**Background**

Cafés, canteens and hotel breakfast rooms serve ready-mixed juice and iced tea from jugs that warm up and settle. They need a countertop refrigerated drink dispenser with one clear bowl, from which guests fill their own cups. Staff fill it with chilled drink and wash it every evening.

**Goals**

- Hold at least 16 L, visible to the guest, gently stirred.
- Keep chilled drink at 5 °C or below in a 25 °C room. A bowl filled at 24 °C in the evening is cold within 8 hours.
- Take cups up to 200 mm tall. Fill a 300 ml cup within 15 s, down to the last litre.
- Pour at a push of 1 to 10 N from the cup, so that paper cups survive and a brushed sleeve does not pour. Close unaided. Survive a 50 N shove.
- Catch at least 0.75 L of drips and condensate.
- Let staff remove everything that touches the drink without tools, while guests cannot drag the bowl off.

**Constraints**

- At most 305 mm wide, 550 mm deep including the cord, and 750 mm high when closed.
- At most 25 kg empty, so that one person can place it.
- 120 V, 60 Hz, NEMA 5-15 socket. At most 400 W, so that three machines can share a circuit.
- Refrigerant with a global warming potential below 150. If flammable, at most 150 g. Electrical safety to UL 60335-2-89.
- Food-contact materials to NSF/ANSI 51.
- Stirring drives can be replaced, and the heat exchanger brushed, without opening the refrigerant circuit.
- 4,000 machines a year, at a factory cost of no more than 350 USD.

**Design reasoning**

Positions are in mm: x from the centre line, y backwards from the cabinet's front posts, z up from the counter.

**What the brief asks in numbers**

- A full bowl of 18 L, with all its fittings, puts about 205 N on its support.
- Cooling 18 L from 24 to 4 °C takes 18 × 4.19 × 20 = 1,500 kJ.
- Holding it at 4 °C in a 25 °C room means a gain of roughly 0.33 m² × 6 W/m²K × 21 K = 42 W.
- The worst pour is the last litre, with about 50 mm of head.
- The worst shove is 50 N at the lever's lowest point.

**Fitting cold and drink into 305 mm**

1. **The refrigeration goes under the bowl.** Beside it, even a compressor turned to its narrow side, 130 mm, and a bowl of 250 mm make 380 mm, well over the limit. Stacked, the cabinet is 266 mm wide, the bowl stands at z = 372 and its rim at 620.

2. **The bowl is long and narrow.** It measures 248 × 392 mm at the rim, before a 0.8 mm band, and is 248 mm deep. The 18 L mark leaves about 30 mm of freeboard for stirring. It is injection moulded in clear copolyester, with 3.5 mm walls and 2.5° of taper.

**Cooling through a floor that lifts off**

3. **A flat cold table cools the bowl's floor.** A metal evaporator standing up in the drink would chill faster, but needs a large gasket that staff reseat after every wash. Here the bowl is closed except for its outlet, and the drink's weight presses it on the table.

4. **The floor is 1.6 mm thick over the table.** The evaporator plate covers about 0.039 m², so the plastic passes 0.039 × 0.2 / 0.0016 = 4.9 W/K. At the walls' 3.5 mm it would pass 2.2. A ridge brings the floor to 3 mm along the middle, to lead the melt from the central gate to the walls.

5. **A single 0.6 mm stainless skin forms table, gutter and rim.** Under it are a 1 mm copper plate, a soldered copper coil and urethane foam. Condensate collects in the gutter behind a 5.9 mm sill and drains by hose to the drip tray.

6. **The refrigerant is R290.** The estimated charge is 35 g, to be trimmed on the first unit. Switch and thermostat have sealed contacts, and the deck over the wiring is flame-retardant ABS.

**Stirring without a shaft seal**

7. **Magnets drive two impellers through the floor.** A shaft would need a hole and a wearing seal in both bowl and table. The gap between the magnets is 1.4 air + 2 deck + 0.6 skin + 1.6 bowl + 1.8 clearance + 1.5 cap = 8.9 mm. A jammed impeller slips. Acetal impellers run on loose stainless axles, and a clear baffle snaps over both.

8. **Each motor hangs on its own plate.** Two nuts release plate, motor, hub and magnet, which come out sideways past the closed circuit. The fan and its shroud also slide out, which bares the condenser.

**A valve that closes by weight**

9. **A stainless plug carries an 11 × 3.5 silicone O-ring onto a conical seat.** A spring would be one more part to wash. The plug is 185 mm long and about 89 cm³, or 0.70 kg. At 95 mm it would weigh 0.27 kg and resist a brushed sleeve with only 2.6 N × 15/85 ≈ 0.5 N, half of what the brief asks. The drink runs through cross holes into an 8.5 mm bore.

10. **One bent 2.5 mm stainless lever lifts it 5.2 mm.** A cup pushes the fork, or a finger presses the front bar. The lever rocks in open notches on the bowl, so it lifts off for washing. At first the plug's shoulder bears on the lever in front of the stem, so its weight asks 6.9 N × 15/85 ≈ 1.2 N at the fork's tip. The drink buoys the closed plug by up to 0.5 N, which leaves 6.4 N × 15/85 ≈ 1.1 N. At full lift it bears behind the stem and asks 6.9 N × 31/76 ≈ 2.8 N. A finger on the front bar has a shorter arm and must press harder: 6.9 N × 15/10 ≈ 10 N at first and 6.9 N × 31/13 ≈ 16 N at full lift.

11. **The lever stops against the outlet.** With 50 N shared by the tips of both prongs, the weakest section is the neck, 36 mm wide: 50 × 79 / (36 × 2.5²/6) = 105 MPa. Stainless 304 yields at about 205. On one prong alone, 15 mm wide, the same push gives 50 × 41 / (15 × 2.5²/6) = 131 MPa; in 2 mm sheet it would give 205 MPa, which is at yield. The neck has no window, because a 12 mm strip on one side of it could take nearly the whole push, up to 50 × 62 / (12 × 2.5²/6) = 248 MPa.

**Holding the bowl, catching the drips**

12. **Two rear retainers, a front peg and a spring latch hold the bowl.** Staff push the latch, tip the bowl off its peg and draw it forward.

13. **The drip tray is a closed tub under a slotted grid.** Its inside is about 17,800 mm² × 51 mm = 0.9 L. Lugs in the front panel and tabs in the base keep it in place.

**Making 4,000 a year**

- **Sheet metal:** laser and press brake, since the volume does not pay for progressive dies. Holes stay clear of bends. Visible panels are 0.8 mm stainless. The hidden frame is 1.5 mm galvanised steel, which the cost limit decides. Thin sheet also helps the mass, as the compressor alone weighs 7 kg.
- **Pressed features:** louvres, switch seat and the table's skin have sloped walls and generous radii.
- **Injection moulding:** bowl, lid and baffle in copolyester; deck, tray and retainers in ABS. Draft and even walls are needed. Slides form the bowl's lever notches, tabs and latch barb.
- **Impellers:** moulded round their magnets. A welded cap seals each magnet from the drink.
- **Turning:** plug, axles, legs, hubs and probe pocket, from bar.
- **Refrigerant tubes:** bent soft copper. The 6 mm lines use a 12 mm centre-line radius.
- **Bought:** compressor, condenser, drier, accumulator, fan, gear motors, magnets, controls, hose, O-ring and screws.

**Assembly, with the brazing kept away from plastic**

1. Fit legs and feet to the base pan, then compressor, condenser, drier and accumulator with its capillary. Braze in the lines.
2. Add the front and rear panels with their fittings.
3. Solder the coil to its plate. Bond plate, probe pocket and foam under the skin, then all into the deck. Add the retainers.
4. Screw the deck to the motor shelf and lower both onto the cabinet.
5. Braze the two coil tails, more than 135 mm below the deck. Leak-test, evacuate, charge and seal, then lag the cold parts.
6. Slide in the fan and stirring drives. Fit probe, hose and latch, wire up, test the earth and close the sides.
7. Add tray and grid, bowl, axles, impellers, baffle, lever, plug and lid.

**Check against the brief**

- **Capacity:** met, 18 L in a clear bowl. Gentle stirring at 250 rpm is to be tested.
- **Size:** met. Width is 273 mm over the side screws' heads, depth 468 mm over the cord's bend, height 646 mm with the lid.
- **Mass:** met by the parts list, about 22 kg; to be weighed.
- **Holding 5 °C:** to be tested. The estimate is 82 W with the coil at −23 °C, against the 42 W gain. It is less than the plastic alone would pass, because drink, skin and plate add their own resistance. Air under the bowl would add more: a 0.2 mm gap passes only 0.039 × 0.025 / 0.0002 = 4.9 W/K, no more than the plastic. The flatness of bowl and table must be specified, and this estimate and the next reworked with the gap it leaves.
- **Warm filling in 8 h:** to be tested, estimated at about 5 h. This is the main weak spot: all heat crosses plastic, so a warm refill during service stays warm for hours.
- **Cup height:** met, 230 mm from grid to nozzle.
- **Pour time:** to be tested. The last litre should give 57 mm² × 1 m/s × 0.5 = 28 ml/s, or 11 s a cup.
- **Push of 1 to 10 N:** met by calculation. At the fork's tip the plug asks at least 6.4 N × 15/85 = 1.1 N at first and 6.9 N × 31/76 = 2.8 N at full lift. A 200 mm cup on the grid then bears higher up and needs 6.9 N × 31/54 = 4.0 N. The price of having no spring is a heavy plug, and a finger on the front bar has to press with 10 to 16 N.
- **Closes unaided:** to be tested with pulpy drinks.
- **50 N shove:** to be tested. The lever stays below yield by calculation, at 105 MPa when both prongs are pushed and 131 MPa when one takes the whole load. The bowl's plastic cheeks need the test too.
- **Drips:** met, 0.9 L.
- **Tool-free washing and bowl lock:** as drawn, all wetted parts lift off by hand, and the bowl only once the latch is pushed. Two things are open. The pull that peg, hook and latch withstand must be worked out. The skin under the bowl runs at about 4 − 82/4.9 = −13 °C or colder, so frost may hold the bowl, and a thawing time must be found.
- **Power:** met, 200 + 2 × 25 + 18 = 268 W on a NEMA 5-15 plug.
- **Refrigerant:** met, 35 g of R290, with a warming potential of about 3.
- **UL 60335-2-89 and NSF/ANSI 51:** to be tested.
- **Service:** met, through the sides.
- **Cost:** not costed; parts, tooling and labour must be priced against the 350 USD before release. Galvanised frame, brake-formed sheet and standard bought units serve it.

Two further points stay open. The full bowl's long rims should bulge about 4.8 mm each, before creep, so the lid's skirt stands about 6.5 mm clear of them when the bowl is empty. Creep has yet to be added; if it uses up the rest, the rim needs a stiffer band. The moulds for tray and retainers have shut-off faces at only 0.5° and 1°, which will wear sooner than steeper ones. They need more slope, or the toolmaker must be asked how long they last.

design.py (build123d, millimetres) builds the pieces and their assembly, and ends with product, the parts list, where each made piece names the folder of its shop programs. Part 1 of 3:

FILE: design.py
"""Refrigerated drink dispenser with one 18 litre bowl."""

from itertools import pairwise
from math import cos, degrees, pi, radians, sin, tan

from build123d import *


# Cabinet: the posts' faces lie at y = 0
HALF, DEPTH = 133, 349
BASE_Z, SHELF_Z, DECK_Z, BOWL_Z = 45, 345, 361, 372
SKIN, FRAME = 0.8, 1.5  # stainless and galvanised sheet
INSIDE, PANEL_H = HALF - SKIN, DECK_Z - BASE_Z
POST_X, SKIN_R, RECESS, RECESS_R, SPLAY, SEAM_Y = 112, 1.6, 50, 25, 8, 54
REAR_FLANGE, VENT_W, VENT_PITCH = 18, 4.5, 8
PILOT, CLEAR, SMALL_PILOT, SMALL_CLEAR = 3.3, 4.5, 2.3, 3.4  # for 4.2 and 2.9 screws
LOUVRES, LOUVRE_PITCH, LOUVRE_STEP, LOUVRE_Z, LOUVRE_Y = 14, 16.6, 5, 87, (126, 327)
LOUVRE_H, LOUVRE_DEEP = 13, 3
SWITCH_Y, SWITCH_Z, SWITCH_CUT, SEAT, SEAT_DEEP = 92, 269, (22, 30), (35, 43), 3  # rocker cut-out 22 x 30
LOW_SCREW_Z, LOW_SCREW_Y, HIGH_SCREW_Y, HIGH_SCREW_Z = 56, (86, 303), 294, 328
LEG_X, LEG_Y, LEG_D, LEG_THREAD, LEG_DRILL = 116, (49, 320), 22, 18, 23  # M8
FOOT_D, FOOT_H, FOOT_SOLE = 35, 10, 4
FOOT_GRIP, BEAD_D, BEAD_Z = 0.4, 21.1, (2.5, 4.5)  # a bead in the foot sits in a groove of the leg
LEG_H = BASE_Z - FRAME - FOOT_SOLE

# Deck: heights from its underside
DECK_WALL, OVERHANG, LIP, BAND, RIM = 3, 1.8, 3, 11, 34
DECK_X, DECK_REAR, DECK_FRONT, DECK_R = HALF + OVERHANG, DEPTH + OVERHANG, 12, 5
TROUGH_X, TROUGH_REAR, TROUGH_R, TRIM = 125.5, 333.5, 14, 0.6
TRIM_X, TRIM_FRONT = DECK_X - 0.1, 2.2
NOSE_X, NOSE_DROP, SILL = (55, 83), 6, 9.5
BASIN_X, BASIN_Y, BASIN_R, KERB = 97, (66, 304), 14, 7
BASIN_FLOOR, TABLE_TOP = SHELF_Z - DECK_Z + DECK_WALL, BOWL_Z - DECK_Z
TABLE_FOOT, TABLE_SLOPE = 12.5, 40  # the trim rises over the basin to a cold table for the bowl
TOWER_D, TOWER_TOP = 54, TABLE_TOP - TRIM  # over each drive magnet
RETAINER_W, RETAINER_Y, RETAINER_SPAN, RETAINER_UP, RETAINER_DOWN = 38, 342, (-14.5, 7), 9, 10
DRAIN, DRAIN_D, SPIGOT_L, HOSE_D, HOSE_Z = (107, 48), 5.5, 32, 10, 342
ELBOW_Y, ELBOW_Z, ELBOW_BACK, ELBOW_SHANK, ELBOW_TAIL = 21, 116, 8, 9, (12, 26)  # drips over the tray's rim

# Refrigeration
PLATE, PLATE_LAP, TUBE, TUBE_WALL, TUBE_R, LAGGING = 1, 2, 6, 0.8, 12, 6
FOAM_TOP = -TRIM - PLATE
COIL_Z = FOAM_TOP - TUBE / 2
COIL_RUN = [(-56, 288), (84, 288), (84, 243), (18, 243), (18, 84), (-80, 84), (-80, 150), (-18, 150), (-18, 243)]
TAIL_X, TAIL_Y, TAIL_Z = -84, COIL_RUN[-1][1], (200, 175)  # inlet and outlet are brazed far below the plastics
BULB, POCKET_D, POCKET_H, POCKET_END, BUTTON_D, BUTTON_H, BUTTON_GAP = (74, 89), 10, 42, 4, 35, 2, 20
COMPRESSOR_Y, COMPRESSOR_Z, MOUNTS, GROMMET_H = 135, BASE_Z + 10, (170, 70), 17
RELAY_X, RELAY_Y, RELAY_Z, COVER_X, COVER_Z, LEADS_Z = (70, 108), (-20, 20), (60, 110), 82, (96, 150), 142
CONDENSER_X, CONDENSER_Y, CONDENSER_H, SHROUD_Y = 96, (296, 340), 210, 272
FAN_Z, FAN_HOLES, FAN_FLANGE = 155, 105, 4  # 120 fan
SUCTION, DISCHARGE, PROCESS = (Vector(x, y, 220) for x, y in ((30, 110), (0, 180), (-45, 125)))  # the compressor's stubs
LINES_Z, SUCTION_Y, SUCTION_Z, LOOP_X, LOOP_Y, LOOP_Z = 248, 70, 200, -45, 216, (120, 219)
PROCESS_L, PINCH = 73, (7, 14)
LIQUID_X, CLAMP_Y = -117, 262
CONDENSER_IN, CONDENSER_OUT = Vector(LIQUID_X, 307, 250), Vector(LIQUID_X, 280, 75)
SOCKET, DRIER_D, DRIER_L, REDUCER_L = 8, 19, 70, 22
ACCUMULATOR_D, ACCUMULATOR_Z, PORT_X = 35, (46, 126), 9  # heights from the base pan
CAPILLARY, CAPILLARY_WALL, CAPILLARY_TIP = 1.9, 0.65, 12  # each tip stands so far past its joint
CAPILLARY_R, CAPILLARY_PITCH, CAPILLARY_TURNS, CAPILLARY_Z = ACCUMULATOR_D / 2 + 1, 2.8, 20, 60

# Bowl and lid: heights from the bowl's underside
BOWL_X, BOWL_Y, BOWL_R, BOWL_H = 124, (-57, 335), 48, 248
BOWL_TAPER, BOWL_FILLET, BOWL_WALL, BOWL_BAND = 2.5, 16, 3.5, (0.8, 8)
BOWL_FLOOR, PAD, PAD_Y = 1.6, 1, 45  # thin on the cold table, and thicker before it
LEADER_W, LEADER_H = 8, 1.4  # a ridge under the baffle leads the melt from the gate to the walls
PEG, PEG_D, PEG_H = (sum(NOSE_X) / 2, 6.5), 8, 6  # locates the bowl in the deck's nose
TAB_TOP = DECK_Z + RIM - RETAINER_DOWN - BOWL_Z - 0.8
SCALE_X, TICK, LITRES, HALF_GALLON = 67, (5, 1), 18, 1.893
LID_WALL, LID_LIP, LID_Y, LID_LEAN = 2.5, 7, 189, 17.5
LID_VENT = 0.6  # pads hold the lid off the rim, so that air follows the drink
LID_STEPS = [(10, LID_WALL, 2, 3.2), (-0.5, 8, 2, 3.2), (-5, 25, 6, 6)]  # beyond the rim, top, draft, edge radius

# Stirring
STIR_X, STIR_Y = 63.5, 202
RING_R, LUG_ANGLE = 48, 115
AXLE_BORE, AXLE_D, AXLE_END, AXLE_PIN, FLANGE_D, FLANGE_H, TIP_D, TIP_H = 6, 5.8, 0.5, 9, 14, 1.8, 4.5, 7
TIP_NECK, BRIDGE_W, BRIDGE_SLIT = 3.6, 16, (56, 2.4)  # the slit bridge snaps over the tips
IMPELLER_D, IMPELLER_H, VANES = 64, 25, 6
JOURNAL_TOP = FLANGE_H + IMPELLER_H + 1.2
MAGNET_D, MAGNET_BORE, MAGNET_H, MAGNET_SKIN, CAP_T = 45, 22, 8, 2.5, 1.5  # ferrite ring
HUB_Z, HUB_D, HUB_BOSS, HUB_DISC, HUB_SPIGOT, SHAFT_D, SHAFT_FLAT = 348, 18, 9, 3, 2, 6, 2.5
MOTOR_HOLES, MOTOR_BOSS, MOTOR_PLATE, PLATE_HOLES = 38, 16, (102, 50), 86
BAFFLE_T, BAFFLE_R = 3, 60
BAFFLE_TOP = [(16, 3), (48, 17), (130, 24), (180, JOURNAL_TOP + BAFFLE_T), (320, JOURNAL_TOP + BAFFLE_T)]

# Valve: the plug's heights from its tip
VALVE_Y, OUTLET_D, OUTLET_WALL, SEAT_Z = -14, 16, 2.5, -2
PLUG_Z, PLUG_D, PLUG_H, NOZZLE_D, NOZZLE_H = 330, 28, 185, 11, 24.6
STEM_D, O_RING, GROOVE_D, GROOVE, COLLAR_D = 15.7, (11, 3.5), 11.4, (39.1, 43), 20  # O-ring 11 x 3.5, stretched 4 %
BORE_D, PORT_D, PORT_Z, NOZZLE_LEAD = 8.5, 7.5, 34.2, (0.9, 2)

# Lever: its line in y and z from the pivot
PIVOT, LEVER_T, SLOPE, SWING = Vector(0, -37, 354), 2.5, 9, 15
BAR_X, PLATE_X, NECK_X, FORK_X, GAP_X, LEVER_HOLE = 31, 25, 18, 23, 8, 14.4
LEVER_LINE = [(-10, 14), *[(y, -y * tan(radians(SLOPE))) for y in (-10, 36.5)], (34.5, -45), (28.5, -48), (23, -85)]
CHEEK_X, CHEEK_T, CHEEK_Y, CHEEK_DROP, LEDGE_Y = PLATE_X + 0.3, 2.8, (-43, -4), 30, (-20, -8)
LIFTED = radians(SWING - SLOPE)  # the pushed lever stops on the outlet's end
OUTLET_END = PIVOT.Z - BOWL_Z + (VALVE_Y + OUTLET_D / 2 + OUTLET_WALL - PIVOT.Y) * tan(LIFTED) + LEVER_T / cos(LIFTED)

# Bowl latch
LATCH_T, LATCH_Y, LATCH_Z, LATCH_X, LATCH_ROOT = 0.8, 8, (344.5, 351.5), (29, 42, 107), 84
TAB_Y, TAB_Z, LATCH_SEAT = -3, 334, 356
HOOK_X, HOOK_T, BARB, CATCH_Z = (44, 54), 3.5, 1.6, LATCH_Z[0] - BOWL_Z - 0.6
STOP_X, STOP_Y, LATCH_SWING = (32, 35), (6, 40), 9.2  # a rib of the deck ends the tab's stroke

# Drip tray and grid: heights from the base pan
TRAY_TOP, TRAY_FOOT, TRAY_FRONT, TRAY_LEAN, TRAY_R, TRAY_WALL = 56, -7, -71, 13, 12, 2.5
GRID_T, GRID_Z, APRON_X, WING_X, WING_Y, TRAY_RIM = 1.2, 53.4, 113, 124, -43, 4
SLOT_W, SLOT_Y, SLOT_PITCH, SLOT_MID, SLOT_SIDE = 3.6, -32, 9.2, 28, 33
SLOT_ENDS = [118, 118, 118, 104, 103, 101, 96, 78]
SLIT_X, SLIT_Y, SLIT = 122.5, -20, (26, 1.5)
TRAY_TAB, TONGUE_Y, LUG_W, LUG_L, LUG_Z, TRAY_LIFT = (60, -20), -62, 20, 8, (GRID_Z - 4.5, GRID_Z - 2), 4

# Electrics
WIRING_Z, GLAND_X, EARTH_X, FUSE_X, BLOCK_X, THERMOSTAT_X = 290, -85, -62, -41, -5, 65
BLOCK_SIZE, THERMOSTAT_SIZE, CONTROL_HOLES, POLE_X, TAB_H = (40, 40, 20), (40, 40, 30), 28, 12, 8
PROBE_D, PROBE_L, PROBE_TUBE, PROBE_PORT, PROBE_SLEEVE = 6, 35, 1.2, (0, 12), (32, 28)
NEUTRAL_TABS, LIVE_TABS = ([(x, y, BLOCK_SIZE[2]) for y in range(-12, 13, 6)] for x in (-POLE_X, POLE_X))
THERMOSTAT_TABS, FUSE_TABS = [(x, 0, THERMOSTAT_SIZE[2]) for x in (-POLE_X, POLE_X)], [(0, y, -28) for y in (-3.5, 3.5)]
COMPRESSOR_TABS, SWITCH_TABS = [(96, y, RELAY_Z[1]) for y in (-12, 0, 12)], [(0, y, -20) for y in (-8, 8)]
FAN_TABS, MOTOR_TABS = [(x, 56, 38) for x in (32, 42)], [(x, 20, -55) for x in (-6, 6)]

SIDES = (-1, 1)
CUT, UP = Mode.SUBTRACT, (Align.CENTER, Align.CENTER, Align.MIN)
ON_BASE, ON_SHELF, ON_DECK, ON_PLATE = (Pos(0, 0, z) for z in (BASE_Z, SHELF_Z, DECK_Z, BOWL_Z))
DOWN, FRONT, BACK = Rot(180, 0, 0), Rot(90, 0, 0), Rot(-90, 0, 0)
STIRRERS = [(s * STIR_X, STIR_Y) for s in SIDES]
TAILS = [(TAIL_X, TAIL_Y + CAPILLARY_R), (TAIL_X, TAIL_Y)]
LEGS = [Pos(s * LEG_X, y) for y in LEG_Y for s in SIDES]
STUDS = [Pos(s * MOUNTS[0] / 2, COMPRESSOR_Y + t * MOUNTS[1] / 2, BASE_Z) for s in SIDES for t in SIDES]
SWITCH = Location(Plane.YZ.offset(HALF - SEAT_DEEP)) * Pos(SWITCH_Y, SWITCH_Z)
FAN = Pos(0, SHROUD_Y, FAN_Z) * FRONT
GLAND, EARTH, FUSE = (Pos(x, DEPTH, WIRING_Z) * BACK for x in (GLAND_X, EARTH_X, FUSE_X))
BLOCK, THERMOSTAT = (Pos(x, DEPTH - SKIN, WIRING_Z) * FRONT for x in (BLOCK_X, THERMOSTAT_X))
MAINS_PLUG, COMPRESSOR = Pos(GLAND_X, DEPTH + 30, 10), Pos(0, COMPRESSOR_Y, COMPRESSOR_Z)
PROBE, ACCUMULATOR = Vector(*BULB, BOWL_Z - TRIM - POCKET_END - PROBE_L), Vector(TAIL_X - PORT_X, TAIL_Y, BASE_Z)
ELBOW = Pos(POST_X - ELBOW_Y * tan(radians(SPLAY)), ELBOW_Y, ELBOW_Z) * Rot(0, 0, SPLAY) * Rot(0, -90, 0)

# Screws, each at the face under its head
CONDENSER_SCREWS = [Pos(s * (CONDENSER_X - 10), y, BASE_Z - FRAME) * DOWN for s in SIDES for y in (CONDENSER_Y[0] + 8, CONDENSER_Y[1] - 8)]
SHROUD_SCREWS = [Pos(s * 75, SHROUD_Y - 12, BASE_Z - FRAME) * DOWN for s in SIDES]
POST_SCREWS = [Pos(s * (POST_X + 10), 0, LOW_SCREW_Z) * FRONT for s in SIDES]
RECESS_SCREWS = [Pos(s * 40, RECESS, SHELF_Z + 8) * FRONT for s in SIDES]
REAR_SCREWS = [Pos(s * 110, DEPTH, z) * BACK for z in (LOW_SCREW_Z, HIGH_SCREW_Z) for s in SIDES]
SIDE_SCREWS = [Pos(s * HALF, y, z) * Rot(0, s * 90, 0) for s in SIDES for y, z in [*[(y, LOW_SCREW_Z) for y in LOW_SCREW_Y], (HIGH_SCREW_Y, HIGH_SCREW_Z)]]
PANEL_SCREWS = POST_SCREWS + RECESS_SCREWS + REAR_SCREWS + SIDE_SCREWS
DECK_SCREWS = [Pos(s * 119, y, SHELF_Z - FRAME) * DOWN for s in SIDES for y in (100, 315)]
RETAINER_SCREWS = [Pos(s * STIR_X, RETAINER_Y, DECK_Z + RIM - TRIM - DECK_WALL) * DOWN for s in SIDES]
LATCH_SCREWS = [Pos(x, DECK_FRONT + 9, LATCH_SEAT - LATCH_T) * DOWN for x in (LATCH_ROOT + 6, LATCH_X[2] - 6)]
MOTOR_SCREWS = [Pos(x + s * MOTOR_HOLES / 2, y, SHELF_Z - FRAME) for x, y in STIRRERS for s in SIDES]
MOTOR_STUDS = [Pos(x + s * PLATE_HOLES / 2, y, SHELF_Z) * DOWN for x, y in STIRRERS for s in SIDES]
VESSEL_SCREWS = [Pos(x, y, BASE_Z - FRAME) * DOWN for x, y in ((LIQUID_X, CLAMP_Y), (ACCUMULATOR.X, ACCUMULATOR.Y))]
FAN_SCREWS = [FAN * Pos(s * FAN_HOLES / 2, t * FAN_HOLES / 2, -FRAME) * DOWN for s in SIDES for t in SIDES]
CONTROL_SCREWS = [at * Pos(0, s * CONTROL_HOLES / 2, -SKIN) * DOWN for at in (BLOCK, THERMOSTAT) for s in SIDES]  # midway between the poles

# Centre lines of the tubes
COIL_PATH = [(*TAILS[0], TAIL_Z[0] - BOWL_Z), *[(x, y, COIL_Z) for x, y in (TAILS[0], *COIL_RUN, TAILS[1])], (*TAILS[1], TAIL_Z[1] - BOWL_Z)]
SUCTION_PATH = [SUCTION - (0, 0, SOCKET), *[(SUCTION.X, y, LINES_Z) for y in (SUCTION.Y, SUCTION_Y)],
                *[(ACCUMULATOR.X - PORT_X, y, z) for y, z in ((SUCTION_Y, LINES_Z), (SUCTION_Y, SUCTION_Z), (TAIL_Y, SUCTION_Z), (TAIL_Y, TAIL_Z[1]))]]
DISCHARGE_PATH = [DISCHARGE - (0, 0, SOCKET), (DISCHARGE.X, DISCHARGE.Y, LINES_Z), *[(DISCHARGE.X, LOOP_Y, z) for z in (LINES_Z, LOOP_Z[0])],
                  *[(LOOP_X, LOOP_Y, z) for z in LOOP_Z], *[(LIQUID_X, y, LOOP_Z[1]) for y in (LOOP_Y, CONDENSER_IN.Y - 38)],
                  *[CONDENSER_IN + step for step in ((0, -38, 22), (0, 0, 22), (0, 0, -SOCKET))]]
PROCESS_PATH = [PROCESS - (0, 0, SOCKET), *[(PROCESS.X - x, PROCESS.Y, LINES_Z) for x in (0, PROCESS_L)]]
DRIER_END = CONDENSER_OUT - ACCUMULATOR - (0, DRIER_L - SOCKET, 0)
CAPILLARY_LEAD = [*[DRIER_END + (0, y, 0) for y in (SOCKET + CAPILLARY_TIP, -18)], *[(-CAPILLARY_R, y, CAPILLARY_Z) for y in (DRIER_END.Y - 18, 0)]]
CAPILLARY_RISE = [*[(x, y, CAPILLARY_Z + CAPILLARY_PITCH * CAPILLARY_TURNS) for x, y in ((-CAPILLARY_R, 0), (-CAPILLARY_R, CAPILLARY_R), (PORT_X, CAPILLARY_R))],
                  (PORT_X, CAPILLARY_R, TAIL_Z[0] + CAPILLARY_TIP - BASE_Z)]
HOSE_END = (ELBOW * Pos(ELBOW_TAIL[0], 0, -ELBOW_BACK)).position
HOSE_PATH = [(*DRAIN, HOSE_Z), (*DRAIN, HOSE_Z - 60), HOSE_END + (0, 0, 60), HOSE_END]


# Features that many pieces share; each acts on the part being built

def block(x, y, z, radius=0, draft=0, grow=0, mode=Mode.ADD):
    """A rounded rectangle at z[0] that narrows by draft toward z[1]; a single x is a half width."""
    x = x if isinstance(x, tuple) else (-x, x)
    with BuildSketch(Plane((sum(x) / 2, sum(y) / 2, z[0]), (1, 0, 0), (0, 0, z[1] - z[0]))) as plan:
        Rectangle(abs(x[1] - x[0]) + 2 * grow, abs(y[1] - y[0]) + 2 * grow)
        if radius:
            fillet(plan.vertices(), radius + grow)
    return extrude(plan.sketch, abs(z[1] - z[0]), taper=draft, mode=mode)


def tub(x, y, z, radius, draft, edge, grow=0):
    """A block whose edge at z[1] is rounded."""
    with BuildPart() as part:
        block(x, y, z, radius, draft, grow)
        fillet(part.faces().sort_by(Axis.Z)[-1 if z[1] > z[0] else 0].edges(), edge)
    return part.part


def posts(places, d, z, draft=0, mode=Mode.ADD):
    """Round bosses or holes, d across at z[0], that narrow by draft toward z[1]."""
    high = abs(z[1] - z[0])
    with Locations(*[Pos(x, y, z[0]) * (DOWN if z[1] < z[0] else Pos()) for x, y in places]):
        if draft:
            Cone(d / 2, d / 2 - high * tan(radians(draft)), high, align=UP, mode=mode)
        else:
            Cylinder(d / 2, high, align=UP, mode=mode)


def spots(places):
    return [(at.position.X, at.position.Y) for at in places]


def holes(places, d, origin):
    """Holes through the sheets at places of the product, in a piece that stands at origin."""
    with Locations(*[origin.inverse() * at for at in places]):
        Cylinder(d / 2, 6, mode=CUT)


def outline(plane, points, radii=()):
    """A polygon with a radius at each corner."""
    with BuildSketch(plane) as sketch:
        with BuildLine():
            Polyline(*points, close=True)
        make_face()
        for point, radius in zip(points, radii):
            if radius:
                fillet(sketch.vertices().sort_by_distance(Vector(point))[0], radius)
    return sketch.sketch


def turned(points, mode=Mode.ADD):
    return revolve(outline(Plane.XZ, points), Axis.Z, mode=mode)


def bent(plane, points, radii, t, width):
    """Bent sheet with these inner radii, its metal left of the line, from the plane along its normal."""
    line = [Vector(p) for p in points]
    lefts = [Vector(0, 0, 1).cross(b - a).normalized() for a, b in pairwise(line)]
    back = [p + (a + b) * t / (1 + a.dot(b)) for p, (a, b) in zip(line, pairwise([lefts[0], *lefts, lefts[-1]]))]
    near, far = zip(*[(r + t, r) if a.cross(b).Z > 0 else (r, r + t) for r, (a, b) in zip(radii, pairwise(lefts))])
    extrude(outline(plane, line + back[::-1], [0, *near, 0, 0, *far[::-1]]), width, dir=plane.z_dir)


def flange(start, end, height):
    """A flange of frame sheet, up or down from a plate whose top is z = 0 and which lies left of start to end."""
    along, z = Vector(end) - Vector(start), -FRAME * (height < 0)
    line = [(-3 * FRAME, z), (-FRAME, z), (-FRAME, height)]
    bent(Plane(end, along.cross(Vector(0, 0, 1)), -along), line[::-1] if height > 0 else line, [FRAME], FRAME, along.length)


def pipe(path, d, wall):
    with BuildPart() as part:
        with BuildSketch(Plane(path @ 0, z_dir=path % 0)):
            Circle(d / 2)
            if wall:
                Circle(d / 2 - wall, mode=CUT)
        sweep(path=path)
    return part.part


def route(points, radius=TUBE_R):
    with BuildLine() as line:
        FilletPolyline(*points, radius=radius)
    return line.wire()


def tubing(points, d=TUBE, wall=TUBE_WALL, radius=TUBE_R):
    """A tube through the points, with its origin at the first."""
    return pipe(route([Vector(p) - points[0] for p in points], radius), d, wall)

# Cabinet

def make_base_pan():
    edge, rear = INSIDE - 2 * FRAME, DEPTH - SKIN
    with BuildPart() as part:
        block(edge, (SKIN + 2 * FRAME, rear - 2 * FRAME), (0, -FRAME))
        block(POST_X - 8, (TONGUE_Y, 20), (0, -FRAME), 6)  # tongue that carries the tray
        for s in SIDES:
            flange(*[(s * INSIDE, 10), (s * INSIDE, DEPTH - REAR_FLANGE - 2)][::s], 20)
            flange(*[(s * (POST_X + 3), SKIN), (s * edge, SKIN)][::s], 20)
        flange((HALF - 11, rear), (11 - HALF, rear), 20)
        holes(PANEL_SCREWS, PILOT, ON_BASE)
        holes(CONDENSER_SCREWS + SHROUD_SCREWS + VESSEL_SCREWS, CLEAR, ON_BASE)
        holes(STUDS, 6, ON_BASE)
        holes(LEGS, 9, Pos())
        with BuildSketch():
            with Locations((0, 215)), GridLocations(1.5 * VENT_PITCH, 0, 15, 1):
                SlotOverall(50, VENT_W, rotation=90)  # air intake
            with Locations(*[(s * TRAY_TAB[0], TRAY_TAB[1]) for s in SIDES]):
                SlotOverall(19, 2.6)
        extrude(amount=-FRAME, mode=CUT)
    return part.part

def make_front_panel():
    half = [(POST_X - RECESS * tan(radians(SPLAY)), RECESS), (POST_X, 0), (HALF, 0), (HALF, SEAM_Y)]
    with BuildPart() as part:
        bent(Plane.XY, [(-x, y) for x, y in half[::-1]] + half, [SKIN_R] * 2 + [RECESS_R] * 2 + [SKIN_R] * 2, SKIN, PANEL_H)
        holes(POST_SCREWS + RECESS_SCREWS, CLEAR + 0.5, ON_BASE)
        holes([ELBOW], 10.4, ON_BASE)
        for s in SIDES:  # slots that hold the tray's lugs down
            block((s * TRAY_TAB[0] - LUG_W / 2, s * TRAY_TAB[0] + LUG_W / 2), (RECESS, RECESS + SKIN), (LUG_Z[0] - 1, LUG_Z[1] + TRAY_LIFT + 0.5), grow=1.5, mode=CUT)
    return part.part


def dent(y, z, runs, deep):
    """A hollow pressed into the face x = 0; runs are the lengths of its lower, upper and end slopes."""
    low, high, end = runs
    with BuildPart() as part:
        with Locations(Plane((0, y[0], z[0]), (0, 1, 0), (0, 0, 1))):
            long, tall = y[1] - y[0], z[1] - z[0]
            Wedge(long, deep, tall, end, low, long - end, tall - high, align=Align.MIN)
        fillet(part.edges().filter_by(lambda e: e.center().X < -1), 3 * SKIN)
    return part.part


def louvre_rows():
    """Front end, rear end and top edge of each louvre."""
    return [(LOUVRE_Y[0] + k * LOUVRE_STEP, LOUVRE_Y[1], LOUVRE_Z - BASE_Z + k * LOUVRE_PITCH) for k in range(LOUVRES)]


def side_form(side, margin=0):
    """A side panel as pressed, without its openings."""
    dents = [dent((y0, y1), (z - LOUVRE_H, z), (LOUVRE_H - LOUVRE_DEEP, LOUVRE_DEEP, 5), LOUVRE_DEEP) for y0, y1, z in louvre_rows()]
    if side > 0:
        y, z = [(middle - size / 2, middle + size / 2) for middle, size in zip((SWITCH_Y, SWITCH_Z - BASE_Z), SEAT)]
        dents.append(dent(y, z, (4, 4, 4), SEAT_DEEP))
    span = (SEAM_Y + 0.6 - margin, DEPTH - 3 + margin), (-margin, PANEL_H - 0.5 + margin)
    with BuildPart() as part:
        add([offset(d, SKIN, mode=Mode.PRIVATE) for d in dents])
        split(bisect_by=Plane.YZ, keep=Keep.BOTTOM)
        block((-SKIN, 0), *span)
        add(dents, mode=CUT)
    return part.part if side > 0 else part.part.mirror(Plane.YZ)


def side_openings(side):
    """Centre and size in y and z of what is pierced after pressing; the louvres are pierced, not lanced"""
    slits = [((y0 + y1) / 2, z - 1.3, y1 - y0 - 10, 3.6) for y0, y1, z in louvre_rows()]
    return slits + [(SWITCH_Y, SWITCH_Z - BASE_Z, *SWITCH_CUT)] * (side > 0)


def side_panel(side):
    with BuildPart() as part:
        add(side_form(side))
        with BuildSketch(Plane.YZ):
            for y, z, long, tall in side_openings(side):
                with Locations((y, z)):
                    RectangleRounded(long, tall, 0.5)
            with Locations((LOW_SCREW_Y[0], 0)):
                RectangleRounded(17, 8, 1)
        extrude(amount=6, both=True, mode=CUT)
        holes(SIDE_SCREWS, CLEAR + 0.5, Pos(side * HALF, 0, BASE_Z))
    return part.part


def make_right_panel():
    return side_panel(1)


def make_left_panel():
    return side_panel(-1)


def make_rear_panel():
    with BuildPart() as part:
        bent(Plane.XY, [(INSIDE, -REAR_FLANGE), (INSIDE, 0), (-INSIDE, 0), (-INSIDE, -REAR_FLANGE)], [SKIN_R] * 2, SKIN, PANEL_H)
        with BuildSketch(Plane.XZ):
            with Locations((0, 120)), GridLocations(66, VENT_PITCH, 3, 23):
                SlotOverall(60, VENT_W)
        extrude(amount=SKIN, mode=CUT)
        for places, d in ((REAR_SCREWS, CLEAR + 0.5), (CONTROL_SCREWS + [EARTH], CLEAR), ([GLAND], 16.3), ([FUSE], 12.3), ([THERMOSTAT], 8)):
            holes(places, d, Pos(0, DEPTH, BASE_Z))
    return part.part


def make_motor_shelf():
    front, rear = RECESS + SKIN, DEPTH - SKIN
    with BuildPart() as part:
        block(INSIDE - 2 * FRAME, (front + 2 * FRAME, rear - 2 * FRAME), (0, -FRAME))
        for s in SIDES:
            flange(*[(s * INSIDE, SEAM_Y + 4), (s * INSIDE, DEPTH - REAR_FLANGE - 2)][::s], -26)
        flange((HALF - 11, rear), (11 - HALF, rear), -26)
        flange((-80, front), (80, front), 15)
        for places, d in ((PANEL_SCREWS, PILOT), (DECK_SCREWS, CLEAR), (MOTOR_STUDS, 4)):
            holes(places, d, ON_SHELF)
        posts(TAILS + [BULB], 14, (0, -FRAME), mode=CUT)
        posts(STIRRERS, MAGNET_D + 4, (0, -FRAME), mode=CUT)
    return part.part


def make_motor_plate():
    """Two nuts hold it under the shelf; it comes down with motor, hub and magnet."""
    with BuildPart() as part:
        with BuildSketch():
            RectangleRounded(*MOTOR_PLATE, 8)
        extrude(amount=FRAME)
        posts([(0, 0)], MOTOR_BOSS, (0, FRAME), mode=CUT)
        posts([(s * pitch / 2, 0) for s in SIDES for pitch in (MOTOR_HOLES, PLATE_HOLES)], CLEAR, (0, FRAME), mode=CUT)
    return part.part


def make_fan_shroud():  # lies on its face, y up
    low, top, deep = BASE_Z - FAN_Z, BASE_Z + CONDENSER_H - FAN_Z, CONDENSER_Y[0] - SHROUD_Y - 0.5
    edge = CONDENSER_X - 2 * FRAME
    with BuildPart() as part:
        block(edge, (low + 2 * FRAME, top - 2 * FRAME), (0, -FRAME))
        for s in SIDES:
            flange(*[(s * CONDENSER_X, low + 6), (s * CONDENSER_X, top - 5)][::s], -deep)
        flange((edge - 2, top), (2 - edge, top), -deep)
        flange((2 - edge, low), (edge - 2, low), 20)
        holes([FAN], 114, FAN)
        holes(FAN_SCREWS, CLEAR, FAN)
        holes(SHROUD_SCREWS, PILOT, FAN)
    return part.part


def foot_bead():
    return Pos(0, 0, BEAD_Z[0]) * make_ring(BEAD_D, LEG_D + 1, BEAD_Z[1] - BEAD_Z[0])


def make_leg():
    with BuildPart() as part:
        Cylinder(LEG_D / 2, LEG_H, align=UP)
        chamfer(part.edges().filter_by(GeomType.CIRCLE), 0.5)
        posts([(0, 0)], 8, (LEG_H, LEG_H - LEG_THREAD), mode=CUT)
        posts([(0, 0)], 6.8, (LEG_H, LEG_H - LEG_DRILL), mode=CUT)
        add(foot_bead(), mode=CUT)
    return part.part


def make_foot():
    with BuildPart() as part:
        Cylinder(FOOT_D / 2, FOOT_H, align=UP)
        fillet(part.edges().filter_by(GeomType.CIRCLE), 2)
        posts([(0, 0)], LEG_D - FOOT_GRIP, (FOOT_H, FOOT_SOLE), mode=CUT)
        add(Pos(0, 0, FOOT_SOLE) * foot_bead())
    return part.part


# Deck

def deck_plan(z, inset, draft, mode=Mode.ADD):
    """The deck's outline: set back in front between two ears that cap the posts."""
    block(DECK_X, (DECK_FRONT, DECK_REAR), z, DECK_R, draft, -inset, mode)
    for s in SIDES:
        block((s * (POST_X - 3.5), s * DECK_X), (-OVERHANG, 40), z, max(2.5, inset + 1), draft, -inset, mode)


def make_deck():
    with BuildPart() as rebate:
        block(DECK_X + 1, (TRIM_FRONT, DECK_REAR + 1), (RIM, BAND), draft=0.5)
        block(TRIM_X, (-20, DECK_REAR - 0.1), (BAND, RIM - 3), DECK_R, 0.5, -TRIM - 0.35, CUT)
    with BuildPart() as stop:  # behind the latch's tab
        block(STOP_X, STOP_Y, (0, TAB_Z + 3 - DECK_Z), draft=0.5)
        chamfer(stop.edges().filter_by(Axis.X).group_by(Axis.Z)[0].sort_by(Axis.Y)[-1], 22)
    with BuildPart() as part:
        deck_plan((-LIP, RIM), 0, 0.5)
        deck_plan((RIM, DECK_WALL), DECK_WALL + 0.5, 0.5, CUT)
        add(rebate.part, mode=CUT)
        add(tub(TROUGH_X, (-50, 60), (RIM, SILL), 20, 0.5, TROUGH_R - 1), mode=CUT)
        deck_plan((-LIP, 0), OVERHANG - 0.5, 0, CUT)
        add(stop.part)
        # Nose that guards the latch and takes the bowl's peg
        block(NOSE_X, (-1, DECK_FRONT + 3), (-NOSE_DROP, SILL), 4, 1)
        block(NOSE_X, (-1, DECK_FRONT + 3), (-NOSE_DROP, SILL - DECK_WALL), 4, 1, -2.5, CUT)
        posts([PEG], PEG_D + 0.5, (TABLE_TOP, SILL - DECK_WALL), 10, CUT)
        # Basin for the evaporator, with a closed tower over each drive magnet
        block(BASIN_X, BASIN_Y, (0, BASIN_FLOOR - DECK_WALL), BASIN_R, 1, DECK_WALL)
        block(BASIN_X, BASIN_Y, (DECK_WALL, KERB), BASIN_R, 1, DECK_WALL)
        block(BASIN_X, BASIN_Y, (KERB, BASIN_FLOOR), BASIN_R, 1, mode=CUT)
        posts(STIRRERS, TOWER_D, (TOWER_TOP, BASIN_FLOOR), -1)
        posts(STIRRERS, TOWER_D - 5, (TOWER_TOP - 2, BASIN_FLOOR - DECK_WALL), -1, CUT)
        posts(TAILS + [BULB], POCKET_D + 2, (BASIN_FLOOR, BASIN_FLOOR - DECK_WALL), mode=CUT)
        # Screw bosses and the condensate spigot
        posts(spots(DECK_SCREWS), 9, (0, SHELF_Z - DECK_Z), 1)
        posts(spots(DECK_SCREWS), PILOT, (SHELF_Z - DECK_Z, 0), 0.5, CUT)
        posts(spots(LATCH_SCREWS), 7, (0, LATCH_SEAT - DECK_Z), 1)
        posts(spots(LATCH_SCREWS), SMALL_PILOT, (1.5, LATCH_SEAT - DECK_Z), mode=CUT)
        posts(spots(RETAINER_SCREWS), 14, (DECK_WALL, RIM - TRIM), 0.5)
        posts(spots(RETAINER_SCREWS), 10, (0, RIM - TRIM - DECK_WALL), 0.5, CUT)
        posts(spots(RETAINER_SCREWS), SMALL_CLEAR, (0, RIM), mode=CUT)
        posts([DRAIN], DRAIN_D + 3, (0, -SPIGOT_L), 0.5)
        posts([DRAIN], DRAIN_D, (DECK_WALL, -SPIGOT_L), 0.5, CUT)
    return part.part


def trim_form(inset):
    """The solid under the trim's outer face, or, inset by its thickness, under its inner face."""
    floor, top = DECK_WALL + TRIM - inset, TABLE_TOP - inset
    with BuildPart() as part:
        block(TRIM_X, (-30, DECK_REAR - 0.1), (-20, RIM - inset), DECK_R, 0, -inset)
        add(tub(TROUGH_X, (-80, TROUGH_REAR), (RIM + 1, floor), 25, 0, TROUGH_R + inset, inset), mode=CUT)
        split(bisect_by=Plane.XZ.offset(15), keep=Keep.BOTTOM)
        fillet([e for e in part.faces().sort_by(Axis.Z)[-1].edges() if e.center().Y > 0], 4 * TRIM - inset)
        add(tub(BASIN_X, BASIN_Y, (floor, top), BASIN_R, 90 - TABLE_SLOPE, 3.5 - inset, TABLE_FOOT - inset * tan(radians(TABLE_SLOPE / 2))))
        fillet([e for face in part.faces() for foot in face.inner_wires() for e in foot.edges()], 3.5 + inset)
    return part.part


def make_deck_trim():
    """One closed skin over the evaporator, with a gutter round its table."""
    with BuildPart() as part:
        add(trim_form(0))
        add(trim_form(TRIM), mode=CUT)
        with BuildPart(mode=Mode.INTERSECT):
            block(DECK_X, (TRIM_FRONT + 0.6, DECK_REAR), (BAND, RIM))
            block(TROUGH_X + 2, (TRIM_FRONT + 0.6, TROUGH_REAR + 2), (0, BAND))
            block(POST_X + 1, (-20, DECK_FRONT + 4.2), (0, BAND), 0.5, mode=CUT)
        posts([DRAIN], DRAIN_D + 1.5, (0, BAND), mode=CUT)
        posts(spots(RETAINER_SCREWS), CLEAR, (BAND, RIM), mode=CUT)
    return part.part


def retainer_form(inset):
    return tub(RETAINER_W / 2, RETAINER_SPAN, (-RETAINER_DOWN, RETAINER_UP - inset), 6, 1, 4.5 - inset, -inset)


def rim_room(mode=Mode.ADD):
    block(RETAINER_W, (TROUGH_REAR - RETAINER_Y - 0.4, 40), (-RETAINER_DOWN, 0), draft=1, mode=mode)


def make_bowl_retainer():
    """A hood on the rear rim; the bowl's tab goes under its front wall."""
    with BuildPart() as part:
        add(retainer_form(0))
        add(retainer_form(2.2), mode=CUT)
        rim_room(CUT)
        posts([(0, 0)], 6.4, (RETAINER_UP - 1, 0), 1)
        posts([(0, 0)], SMALL_PILOT, (0, RETAINER_UP - 2), mode=CUT)
    return part.part


def make_bowl_latch():
    """A leaf whose lower edge catches the bowl's hook; pushing its tab lets the hook go."""
    tab, step, end = LATCH_X
    r = 4 * LATCH_T
    with BuildPart() as part:
        bent(Plane.XY.offset(LATCH_Z[0] - LATCH_SEAT), [(tab, TAB_Y), (step, TAB_Y), (step, LATCH_Y), (end, LATCH_Y)], [r, r], LATCH_T, LATCH_Z[1] - LATCH_Z[0])
        block((tab, step - 4), (TAB_Y, TAB_Y + LATCH_T), (TAB_Z - LATCH_SEAT, LATCH_Z[0] - LATCH_SEAT))
        fillet(part.edges().filter_by(Axis.Y).group_by(Axis.Z)[0], 2)
        bent(Plane.YZ.offset(LATCH_ROOT), [(DECK_FRONT + 14, 0), (LATCH_Y, 0), (LATCH_Y, -6)], [r], LATCH_T, end - LATCH_ROOT)
        holes(LATCH_SCREWS, 3.1, Pos(0, 0, LATCH_SEAT))  # close, so that the screws locate it
    return part.part


# Refrigeration

def make_evaporator_coil():
    return pipe(route(COIL_PATH), TUBE, TUBE_WALL)


def make_evaporator_plate():
    """Spreads the cold of the coil, which is soldered under it, over the table."""
    with BuildPart() as part:
        block(BASIN_X, BASIN_Y, (FOAM_TOP, -TRIM), BASIN_R, grow=PLATE_LAP)
        posts(STIRRERS, TOWER_D + 2, (FOAM_TOP, -TRIM), mode=CUT)
        reach = BUTTON_D / 2 + BUTTON_GAP  # keeps its cold from the probe
        block((BULB[0] - reach, DECK_X + reach), (0, BULB[1] + reach), (FOAM_TOP, -TRIM), reach, mode=CUT)
    return part.part


def coil_groove():
    """The room for the coil in the foam, with a well for the bends of its tails."""
    r, lean = TUBE / 2 + 1, radians(3)
    path = route(COIL_PATH[1:-1])
    with BuildPart() as part:
        with BuildSketch(Plane(path @ 0, Vector(0, 0, 1).cross(path % 0), path % 0)):
            with BuildLine():
                arc = CenterArc((0, 0), r, 183, 174)
                top = r / cos(lean) + TUBE * tan(lean)
                Polyline(arc @ 1, (top, TUBE), (-top, TUBE), arc @ 0)
            make_face()
        sweep(path=path)
        block((TAIL_X - 2, TAIL_X + TUBE_R), (TAIL_Y - 2, TAILS[0][1] + TUBE_R), (0, COIL_Z - TUBE_R), 1, 3, r)
    return part.part


def make_insulation():
    floor = BASIN_FLOOR - TABLE_TOP
    with BuildPart() as part:
        block(BASIN_X, BASIN_Y, (FOAM_TOP, floor), BASIN_R, 1)
        posts(STIRRERS, TOWER_D + 1, (floor, FOAM_TOP), -1, CUT)
        posts(TAILS, TUBE, (floor, FOAM_TOP), mode=CUT)
        add(coil_groove(), mode=CUT)
        posts([BULB], BUTTON_D + 0.4, (0, -TRIM - BUTTON_H), 1, CUT)
        posts([BULB], POCKET_D + 0.1, (floor, 0), -0.5, CUT)
    return part.part


def make_probe_pocket():
    """Takes the whole phial; its button is bonded under an uncooled corner of the table, so that it follows the drink."""
    with BuildPart() as part:
        posts([(0, 0)], BUTTON_D, (0, -BUTTON_H))
        posts([(0, 0)], POCKET_D, (0, -POCKET_H))
        posts([(0, 0)], PROBE_D + 0.2, (-POCKET_H, -POCKET_END), mode=CUT)
    return part.part


def make_suction_line():  # its long legs take up the compressor's shaking
    return tubing(SUCTION_PATH)


def make_discharge_line():  # with a vibration loop
    return tubing(DISCHARGE_PATH)


def make_process_tube():
    """The circuit is tested, evacuated and charged with 35 g of R290 through it; then its end is pinched and brazed shut."""
    neck = Vector(PROCESS_PATH[-1]) + (sum(PINCH), 0, 0)
    across = Plane(neck - PROCESS_PATH[0], (0, 1, 0), (-1, 0, 0))
    with BuildPart() as part:
        add(tubing([*PROCESS_PATH[:-1], neck]))
        for inset, mode in ((0, Mode.ADD), (TUBE_WALL, CUT)):
            with BuildSketch(across):
                Circle(TUBE / 2 - inset)
            with BuildSketch(across.offset(PINCH[0])):
                Ellipse(4.6 - inset, 0.9 - inset)
            loft(mode=mode)
        extrude(Face(part.faces().sort_by(Axis.X)[0].outer_wire()), PINCH[1], across.z_dir)
    return part.part

def make_capillary():
    """2.5 m long with a bore of 0.6, and wound round the accumulator, whose liquid it boils off."""
    with BuildLine() as turns:
        Helix(CAPILLARY_PITCH, CAPILLARY_PITCH * CAPILLARY_TURNS, CAPILLARY_R, lefthand=True)
    with BuildLine() as line:
        FilletPolyline(*CAPILLARY_LEAD, radius=TUBE_R)
        add(Plane((0, 0, CAPILLARY_Z), (-1, 0, 0)) * turns.line)
        FilletPolyline(*CAPILLARY_RISE, radius=TUBE_R)
    return pipe(line.wire(), CAPILLARY, CAPILLARY_WALL)

# Bowl

def level(litres):
    """Height of the drink in the bowl."""
    z, held = BOWL_FLOOR, -0.16e6  # the floor's radius and the parts in the drink take this room
    while held < litres * 1e6:
        inset = BOWL_WALL + (BOWL_H - z) * tan(radians(BOWL_TAPER))
        held += 0.1 * (2 * (BOWL_X - inset) * (BOWL_Y[1] - BOWL_Y[0] - 2 * inset) - (4 - pi) * (BOWL_R - inset) ** 2)
        z += 0.1
    return z


def make_bowl():
    pivot = PIVOT - (0, 0, BOWL_Z)
    spout = OUTLET_D / 2 + OUTLET_WALL
    ledge = pivot.Z - (LEDGE_Y[1] - pivot.Y) * tan(radians(SLOPE))
    with BuildPart() as cheek:  # carries the lever in a notch, and its tail on a ledge
        block((CHEEK_X, CHEEK_X + CHEEK_T), CHEEK_Y, (12, -CHEEK_DROP), draft=0.5)
        chamfer(cheek.edges().filter_by(Axis.X).group_by(Axis.Z)[0].sort_by(Axis.Y)[0], 7)
        block((NECK_X + 2, CHEEK_X + 1), LEDGE_Y, (ledge, ledge - 2.5))
        notch = [(0.1, 0), (0.1, LEVER_T + 0.2), (-10, LEVER_T + 0.6), (-10, -10 * tan(radians(SWING + 1))), (0, 0)]
        extrude(outline(Plane.YZ.shift_origin(pivot).rotated((-SLOPE, 0, 0)), notch), BAR_X, dir=(1, 0, 0), mode=CUT)
    with BuildPart() as rings:  # low rings round the impellers; their lugs have no lips
        posts(STIRRERS, 2 * RING_R + 1.6, (0, BOWL_FLOOR + 2), 1)
        posts(STIRRERS, 2 * RING_R - 1.6, (0, BOWL_FLOOR + 2), -1, CUT)
        for x, y in STIRRERS:
            block((x - 20, x), (y - 2 * RING_R, y), (0, 10), mode=CUT)
            with Locations((x, y)), PolarLocations(RING_R - 0.5, 2, LUG_ANGLE):
                add(block(1.3, (-11, 11), (0, 13), 1, 1, mode=Mode.PRIVATE))
        posts(STIRRERS, AXLE_BORE + 4, (0, BOWL_FLOOR + AXLE_PIN), 1)  # sockets for the axles
        posts(STIRRERS, AXLE_BORE - 0.05, (BOWL_FLOOR, BOWL_FLOOR + AXLE_PIN), -0.5, CUT)
        block(LEADER_W / 2, (BAFFLE_TOP[0][0] - 2, BOWL_Y[1]), (BOWL_FLOOR + LEADER_H, 0), 3, -55)
    with BuildPart() as part:
        add(tub(BOWL_X, BOWL_Y, (BOWL_H, -PAD), BOWL_R, BOWL_TAPER, BOWL_FILLET))
        extrude(outline(Plane.YZ, [(PAD_Y, 0), (BOWL_Y[1], 0), (BOWL_Y[1], -2 * PAD), (PAD_Y - 10, -2 * PAD)]), BOWL_X, both=True, mode=CUT)
        block(BOWL_X, BOWL_Y, (BOWL_H, BOWL_H - BOWL_BAND[1]), BOWL_R, BOWL_TAPER, BOWL_BAND[0])
        add([cheek.part, cheek.part.mirror(Plane.YZ)])
        posts([(0, VALVE_Y)], 2 * spout, (OUTLET_END, 0), -1)
        posts([(0, VALVE_Y)], 2 * spout, (SEAT_Z - 1, 0), -45)
        posts([PEG], PEG_D, (0, -PEG_H), 10)
        posts([PEG], 3, (-PEG_H, -PAD), 1, CUT)
        for s in SIDES:  # tabs under the retainers, each with a rib beside its retainer
            flank = STIR_X - RETAINER_W / 2 - 0.2
            block((s * (flank - 5), s * (STIR_X + 12)), (310, TROUGH_REAR - 1.5), (TAB_TOP, TAB_TOP - 3), 2)
            block((s * (flank - 2.5), s * flank), (310, TROUGH_REAR - 1.5), (TAB_TOP, TAB_TOP + 6), draft=1)
        block(HOOK_X, (LATCH_Y - HOOK_T, LATCH_Y), (0, CATCH_Z), draft=0.5)  # ribbed hook for the latch
        block((HOOK_X[0] + 3.5, HOOK_X[1] - 3.5), (LATCH_Y - 11, LATCH_Y - 1), (0, CATCH_Z + 6), draft=1)
        barb = [(0.3 - HOOK_T, 0), (BARB, 0), (BARB, -0.6), (-1, -4.8), (0.4 - HOOK_T, -4.8)]
        with BuildPart():
            extrude(outline(Plane.YZ, [(LATCH_Y + y, CATCH_Z + z) for y, z in barb]), BOWL_X, dir=(1, 0, 0))
            block(HOOK_X, (0, 2 * LATCH_Y), (0, CATCH_Z - 6), draft=0.5, mode=Mode.INTERSECT)
        add(tub(BOWL_X, BOWL_Y, (BOWL_H, BOWL_FLOOR), BOWL_R, BOWL_TAPER, BOWL_FILLET - 3, -BOWL_WALL) - rings.part, mode=CUT)
        posts([(0, VALVE_Y)], OUTLET_D, (OUTLET_END, SEAT_Z), mode=CUT)
        posts([(0, VALVE_Y)], OUTLET_D, (SEAT_Z, BOWL_FLOOR), -45, CUT)  # valve seat
        lean = radians(BOWL_TAPER)
        with BuildSketch(Plane((SCALE_X, BOWL_Y[0] + BOWL_H * tan(lean), 0), (1, 0, 0), (0, -cos(lean), -sin(lean)))):
            with Locations((0, BOWL_FILLET)):
                Rectangle(TICK[1], BOWL_H - 2 * BOWL_FILLET, align=(Align.CENTER, Align.MIN))
            with Locations(*[(TICK[0] / 2, level(k + 1)) for k in range(LITRES)], *[(-TICK[0] / 2, level((k + 1) * HALF_GALLON)) for k in range(LITRES // 2)]):
                Rectangle(*TICK)
        extrude(amount=-0.25, mode=CUT)
    return part.part


def lid_form(inset):
    """The solid inside the lid's outer face, or, inset by its wall, inside its inner face."""
    y = [s * (BOWL_Y[1] - BOWL_Y[0]) / 2 for s in SIDES]
    with BuildPart() as part:
        for grow, top, draft, edge in LID_STEPS:
            add(tub(BOWL_X, y, (-LID_LIP, top - inset), BOWL_R, draft, edge - inset, grow - inset))
        fillet([e for step in part.faces().filter_by(Plane.XY) for root in step.inner_wires() for e in root.edges()], 0.8)
    return part.part


def make_lid():
    """Its skirt leaves the full bowl's long walls room to bulge; a rib at each corner centres it."""
    rim, skirt = BOWL_R + BOWL_BAND[0] + 0.8, BOWL_R + LID_STEPS[0][0] - 2
    with BuildPart() as rib:
        extrude(outline(Plane.XZ, [(rim, 0), (skirt, 0), (skirt, -LID_LIP), (rim + 4, -LID_LIP), (rim + 0.2, -3)]), 1, both=True)
        block(skirt + 1, (-0.8, 0.8), (0, -LID_LIP), draft=1, mode=Mode.INTERSECT)
    with BuildPart() as part:
        add(lid_form(0))
        add(lid_form(LID_WALL), mode=CUT)
        for s, t in ((s, t) for s in SIDES for t in SIDES):
            posts([(s * BOWL_X, t * 140)], 5, (0, -LID_VENT), 10)
            add(Plane((s * (BOWL_X - BOWL_R), t * ((BOWL_Y[1] - BOWL_Y[0]) / 2 - BOWL_R)), (s, t, 0)) * rib.part)
    return part.part


# Stirring

def make_axle():
    r, neck, tip = AXLE_D / 2, TIP_NECK / 2, TIP_D / 2
    under, top = JOURNAL_TOP + BAFFLE_T + 0.2, JOURNAL_TOP + TIP_H
    with BuildPart() as part:
        turned([(0, AXLE_END), (r - 0.5, AXLE_END), (r, AXLE_END + 0.5), (r, JOURNAL_TOP), (neck, JOURNAL_TOP), (neck, under), (tip, under + 0.8),
                (tip, top - 1), (tip - 0.6, top), (0, top)])
        posts([(0, 0)], FLANGE_D, (AXLE_PIN, AXLE_PIN + FLANGE_H))
    return part.part


def make_impeller_cap(high=CAP_T):
    """Welded in along both its edges, it seals the magnet from the drink."""
    return make_ring(MAGNET_BORE - 2, MAGNET_D + 2, high)


def impeller_moulding():
    """Its hollow goes over the axle's socket and flange, so that it seats one way up only."""
    with BuildPart() as vane:
        block((4, IMPELLER_D / 2), (-1.4, 1.4), (0, IMPELLER_H), draft=1)
        fillet(vane.edges().filter_by(Axis.Y).group_by(Axis.Z)[-1].sort_by(Axis.X)[-1], 4)
    with BuildPart() as part:
        posts([(0, 0)], MAGNET_D + 2 * MAGNET_SKIN, (0, CAP_T + MAGNET_H + MAGNET_SKIN), 1)
        posts([(0, 0)], 11, (0, IMPELLER_H), 1)
        with PolarLocations(0, VANES):
            add(vane.part)
        posts([(0, 0)], MAGNET_BORE - 2 * MAGNET_SKIN, (0, AXLE_PIN), 1, CUT)
        posts([(0, 0)], AXLE_BORE - 1, (0, IMPELLER_H), -0.6, CUT)
        add(Pos(0, 0, CAP_T) * make_magnet(), mode=CUT)
        add(make_impeller_cap(CAP_T + 0.5), mode=CUT)  # the steel that forms the cap's seat centres the magnet
    return part.part


def make_impeller():
    with BuildPart() as part:
        add(impeller_moulding())
        posts([(0, 0)], AXLE_BORE, (0, IMPELLER_H), mode=CUT)
    return part.part


def make_baffle():
    """A fin that parts the two whirls, with a bridge that steadies the axles and keeps the impellers on."""
    top = JOURNAL_TOP + BAFFLE_T
    front, rear = BAFFLE_TOP[0][0], BAFFLE_TOP[-1][0]
    with BuildPart() as part:
        block(1.5, (front, rear), (top, LEADER_H), draft=0.7)
        side = outline(Plane.YZ, [(front, 0), *BAFFLE_TOP, (rear, 14), (rear - 14, 0)], [0, 0, BAFFLE_R, 0, 0, 0, 0, 0])
        extrude(side, 2, both=True, mode=Mode.INTERSECT)
        block(STIR_X + 7, (STIR_Y - BRIDGE_W / 2, STIR_Y + BRIDGE_W / 2), (top, JOURNAL_TOP), 6, 1)
        block(STIR_X - IMPELLER_D / 2 - 4, (STIR_Y - 1.1, STIR_Y + 1.1), (JOURNAL_TOP, JOURNAL_TOP - 10), draft=1)
        with BuildSketch(Plane.XY.offset(JOURNAL_TOP)), Locations(*STIRRERS):
            Circle(TIP_NECK / 2 + 0.1)
            SlotOverall(*BRIDGE_SLIT)
        extrude(amount=BAFFLE_T, mode=CUT)
    return part.part


def make_magnet_hub():
    seat = HUB_BOSS + HUB_DISC
    with BuildPart() as part:
        posts([(0, 0)], HUB_D, (0, HUB_BOSS))
        posts([(0, 0)], MAGNET_D, (HUB_BOSS, seat))
        posts([(0, 0)], MAGNET_BORE - 0.3, (seat, seat + HUB_SPIGOT))
        posts([(0, 0)], SHAFT_D, (0, seat + HUB_SPIGOT), mode=CUT)
        with Locations(Pos(0, 0, HUB_BOSS / 2) * BACK):
            Cylinder(2, HUB_D, align=UP, mode=CUT)  # M4
    return part.part


# Valve

def make_valve_plug():
    r, cone = PLUG_D / 2, GROOVE[1] + (PLUG_D - COLLAR_D) / 2
    with BuildPart() as part:
        turned([(0, 0), (NOZZLE_D / 2 - NOZZLE_LEAD[0], 0), (NOZZLE_D / 2, NOZZLE_LEAD[1]), (NOZZLE_D / 2, NOZZLE_H), (STEM_D / 2, NOZZLE_H), (STEM_D / 2, GROOVE[0]),
                (GROOVE_D / 2, GROOVE[0]), (GROOVE_D / 2, GROOVE[1]), (COLLAR_D / 2, GROOVE[1]), (r, cone), (r, PLUG_H - 1), (r - 1, PLUG_H), (0, PLUG_H)])
        Cylinder(BORE_D / 2, PORT_Z, align=UP, mode=CUT)  # the drink enters by the cross holes and runs down the stem
        with Locations((0, 0, PORT_Z)), Locations(Rot(0, 90, 0), FRONT):
            Cylinder(PORT_D / 2, PLUG_D, mode=CUT)
    return part.part


def lever_face(k):
    """The plane of the lever's k-th straight, with y along it from its start."""
    start, end = (Vector(0, *LEVER_LINE[i]) for i in (k, k + 1))
    return Plane(start, (1, 0, 0), Vector(1, 0, 0).cross(end - start))


def make_cup_lever():
    ear = -LEVER_LINE[1][0] / cos(radians(SLOPE))
    from_edge = (Align.MIN, Align.MIN)
    with BuildPart() as part:
        bent(Plane.YZ, LEVER_LINE, [LEVER_T] * 4, LEVER_T, BAR_X)
        with BuildSketch(lever_face(1)):  # the ear's rear edge is the pivot
            with Locations((PLATE_X, ear), (NECK_X, ear + 31.5)):
                Rectangle(BAR_X, 50, align=from_edge)
        extrude(amount=10, both=True, mode=CUT)
        with BuildSketch(lever_face(2)):
            with Locations((NECK_X, 2)):
                RectangleRounded(BAR_X, 22, 2, align=from_edge)
            with Locations((FORK_X, 10)):
                Rectangle(BAR_X, 100, align=from_edge)
            with Locations((-GAP_X, 34)):
                RectangleRounded(2 * GAP_X, 100, 4, align=from_edge)
        extrude(amount=20, both=True, mode=CUT)
        short = part.edges().filter_by(GeomType.LINE).filter_by(lambda e: abs(e.length - LEVER_T) < 0.01)
        fillet([e for e in short if e.center().Z < LEVER_LINE[-1][1] + 1 or abs(e.center().X - FORK_X) < 0.1 and e.center().Z > -35], 2.5)
        fillet(part.edges().filter_by(Axis.Y).group_by(Axis.Z)[-1].sort_by(Axis.X)[-1], 2)
        mirror(about=Plane.YZ)
        with Locations(lever_face(1)), Locations((0, ear + VALVE_Y - PIVOT.Y + 0.2)):
            Cylinder(LEVER_HOLE / 2, 3 * LEVER_T, mode=CUT)
    return part.part


# Drip tray

def tray_line(top, inset):
    """The tray's top and front in y and z, from the rear."""
    front = TRAY_FRONT + inset
    return [(RECESS, top), (front + (top - TRAY_FOOT) * tan(radians(TRAY_LEAN)), top), (front, TRAY_FOOT)]
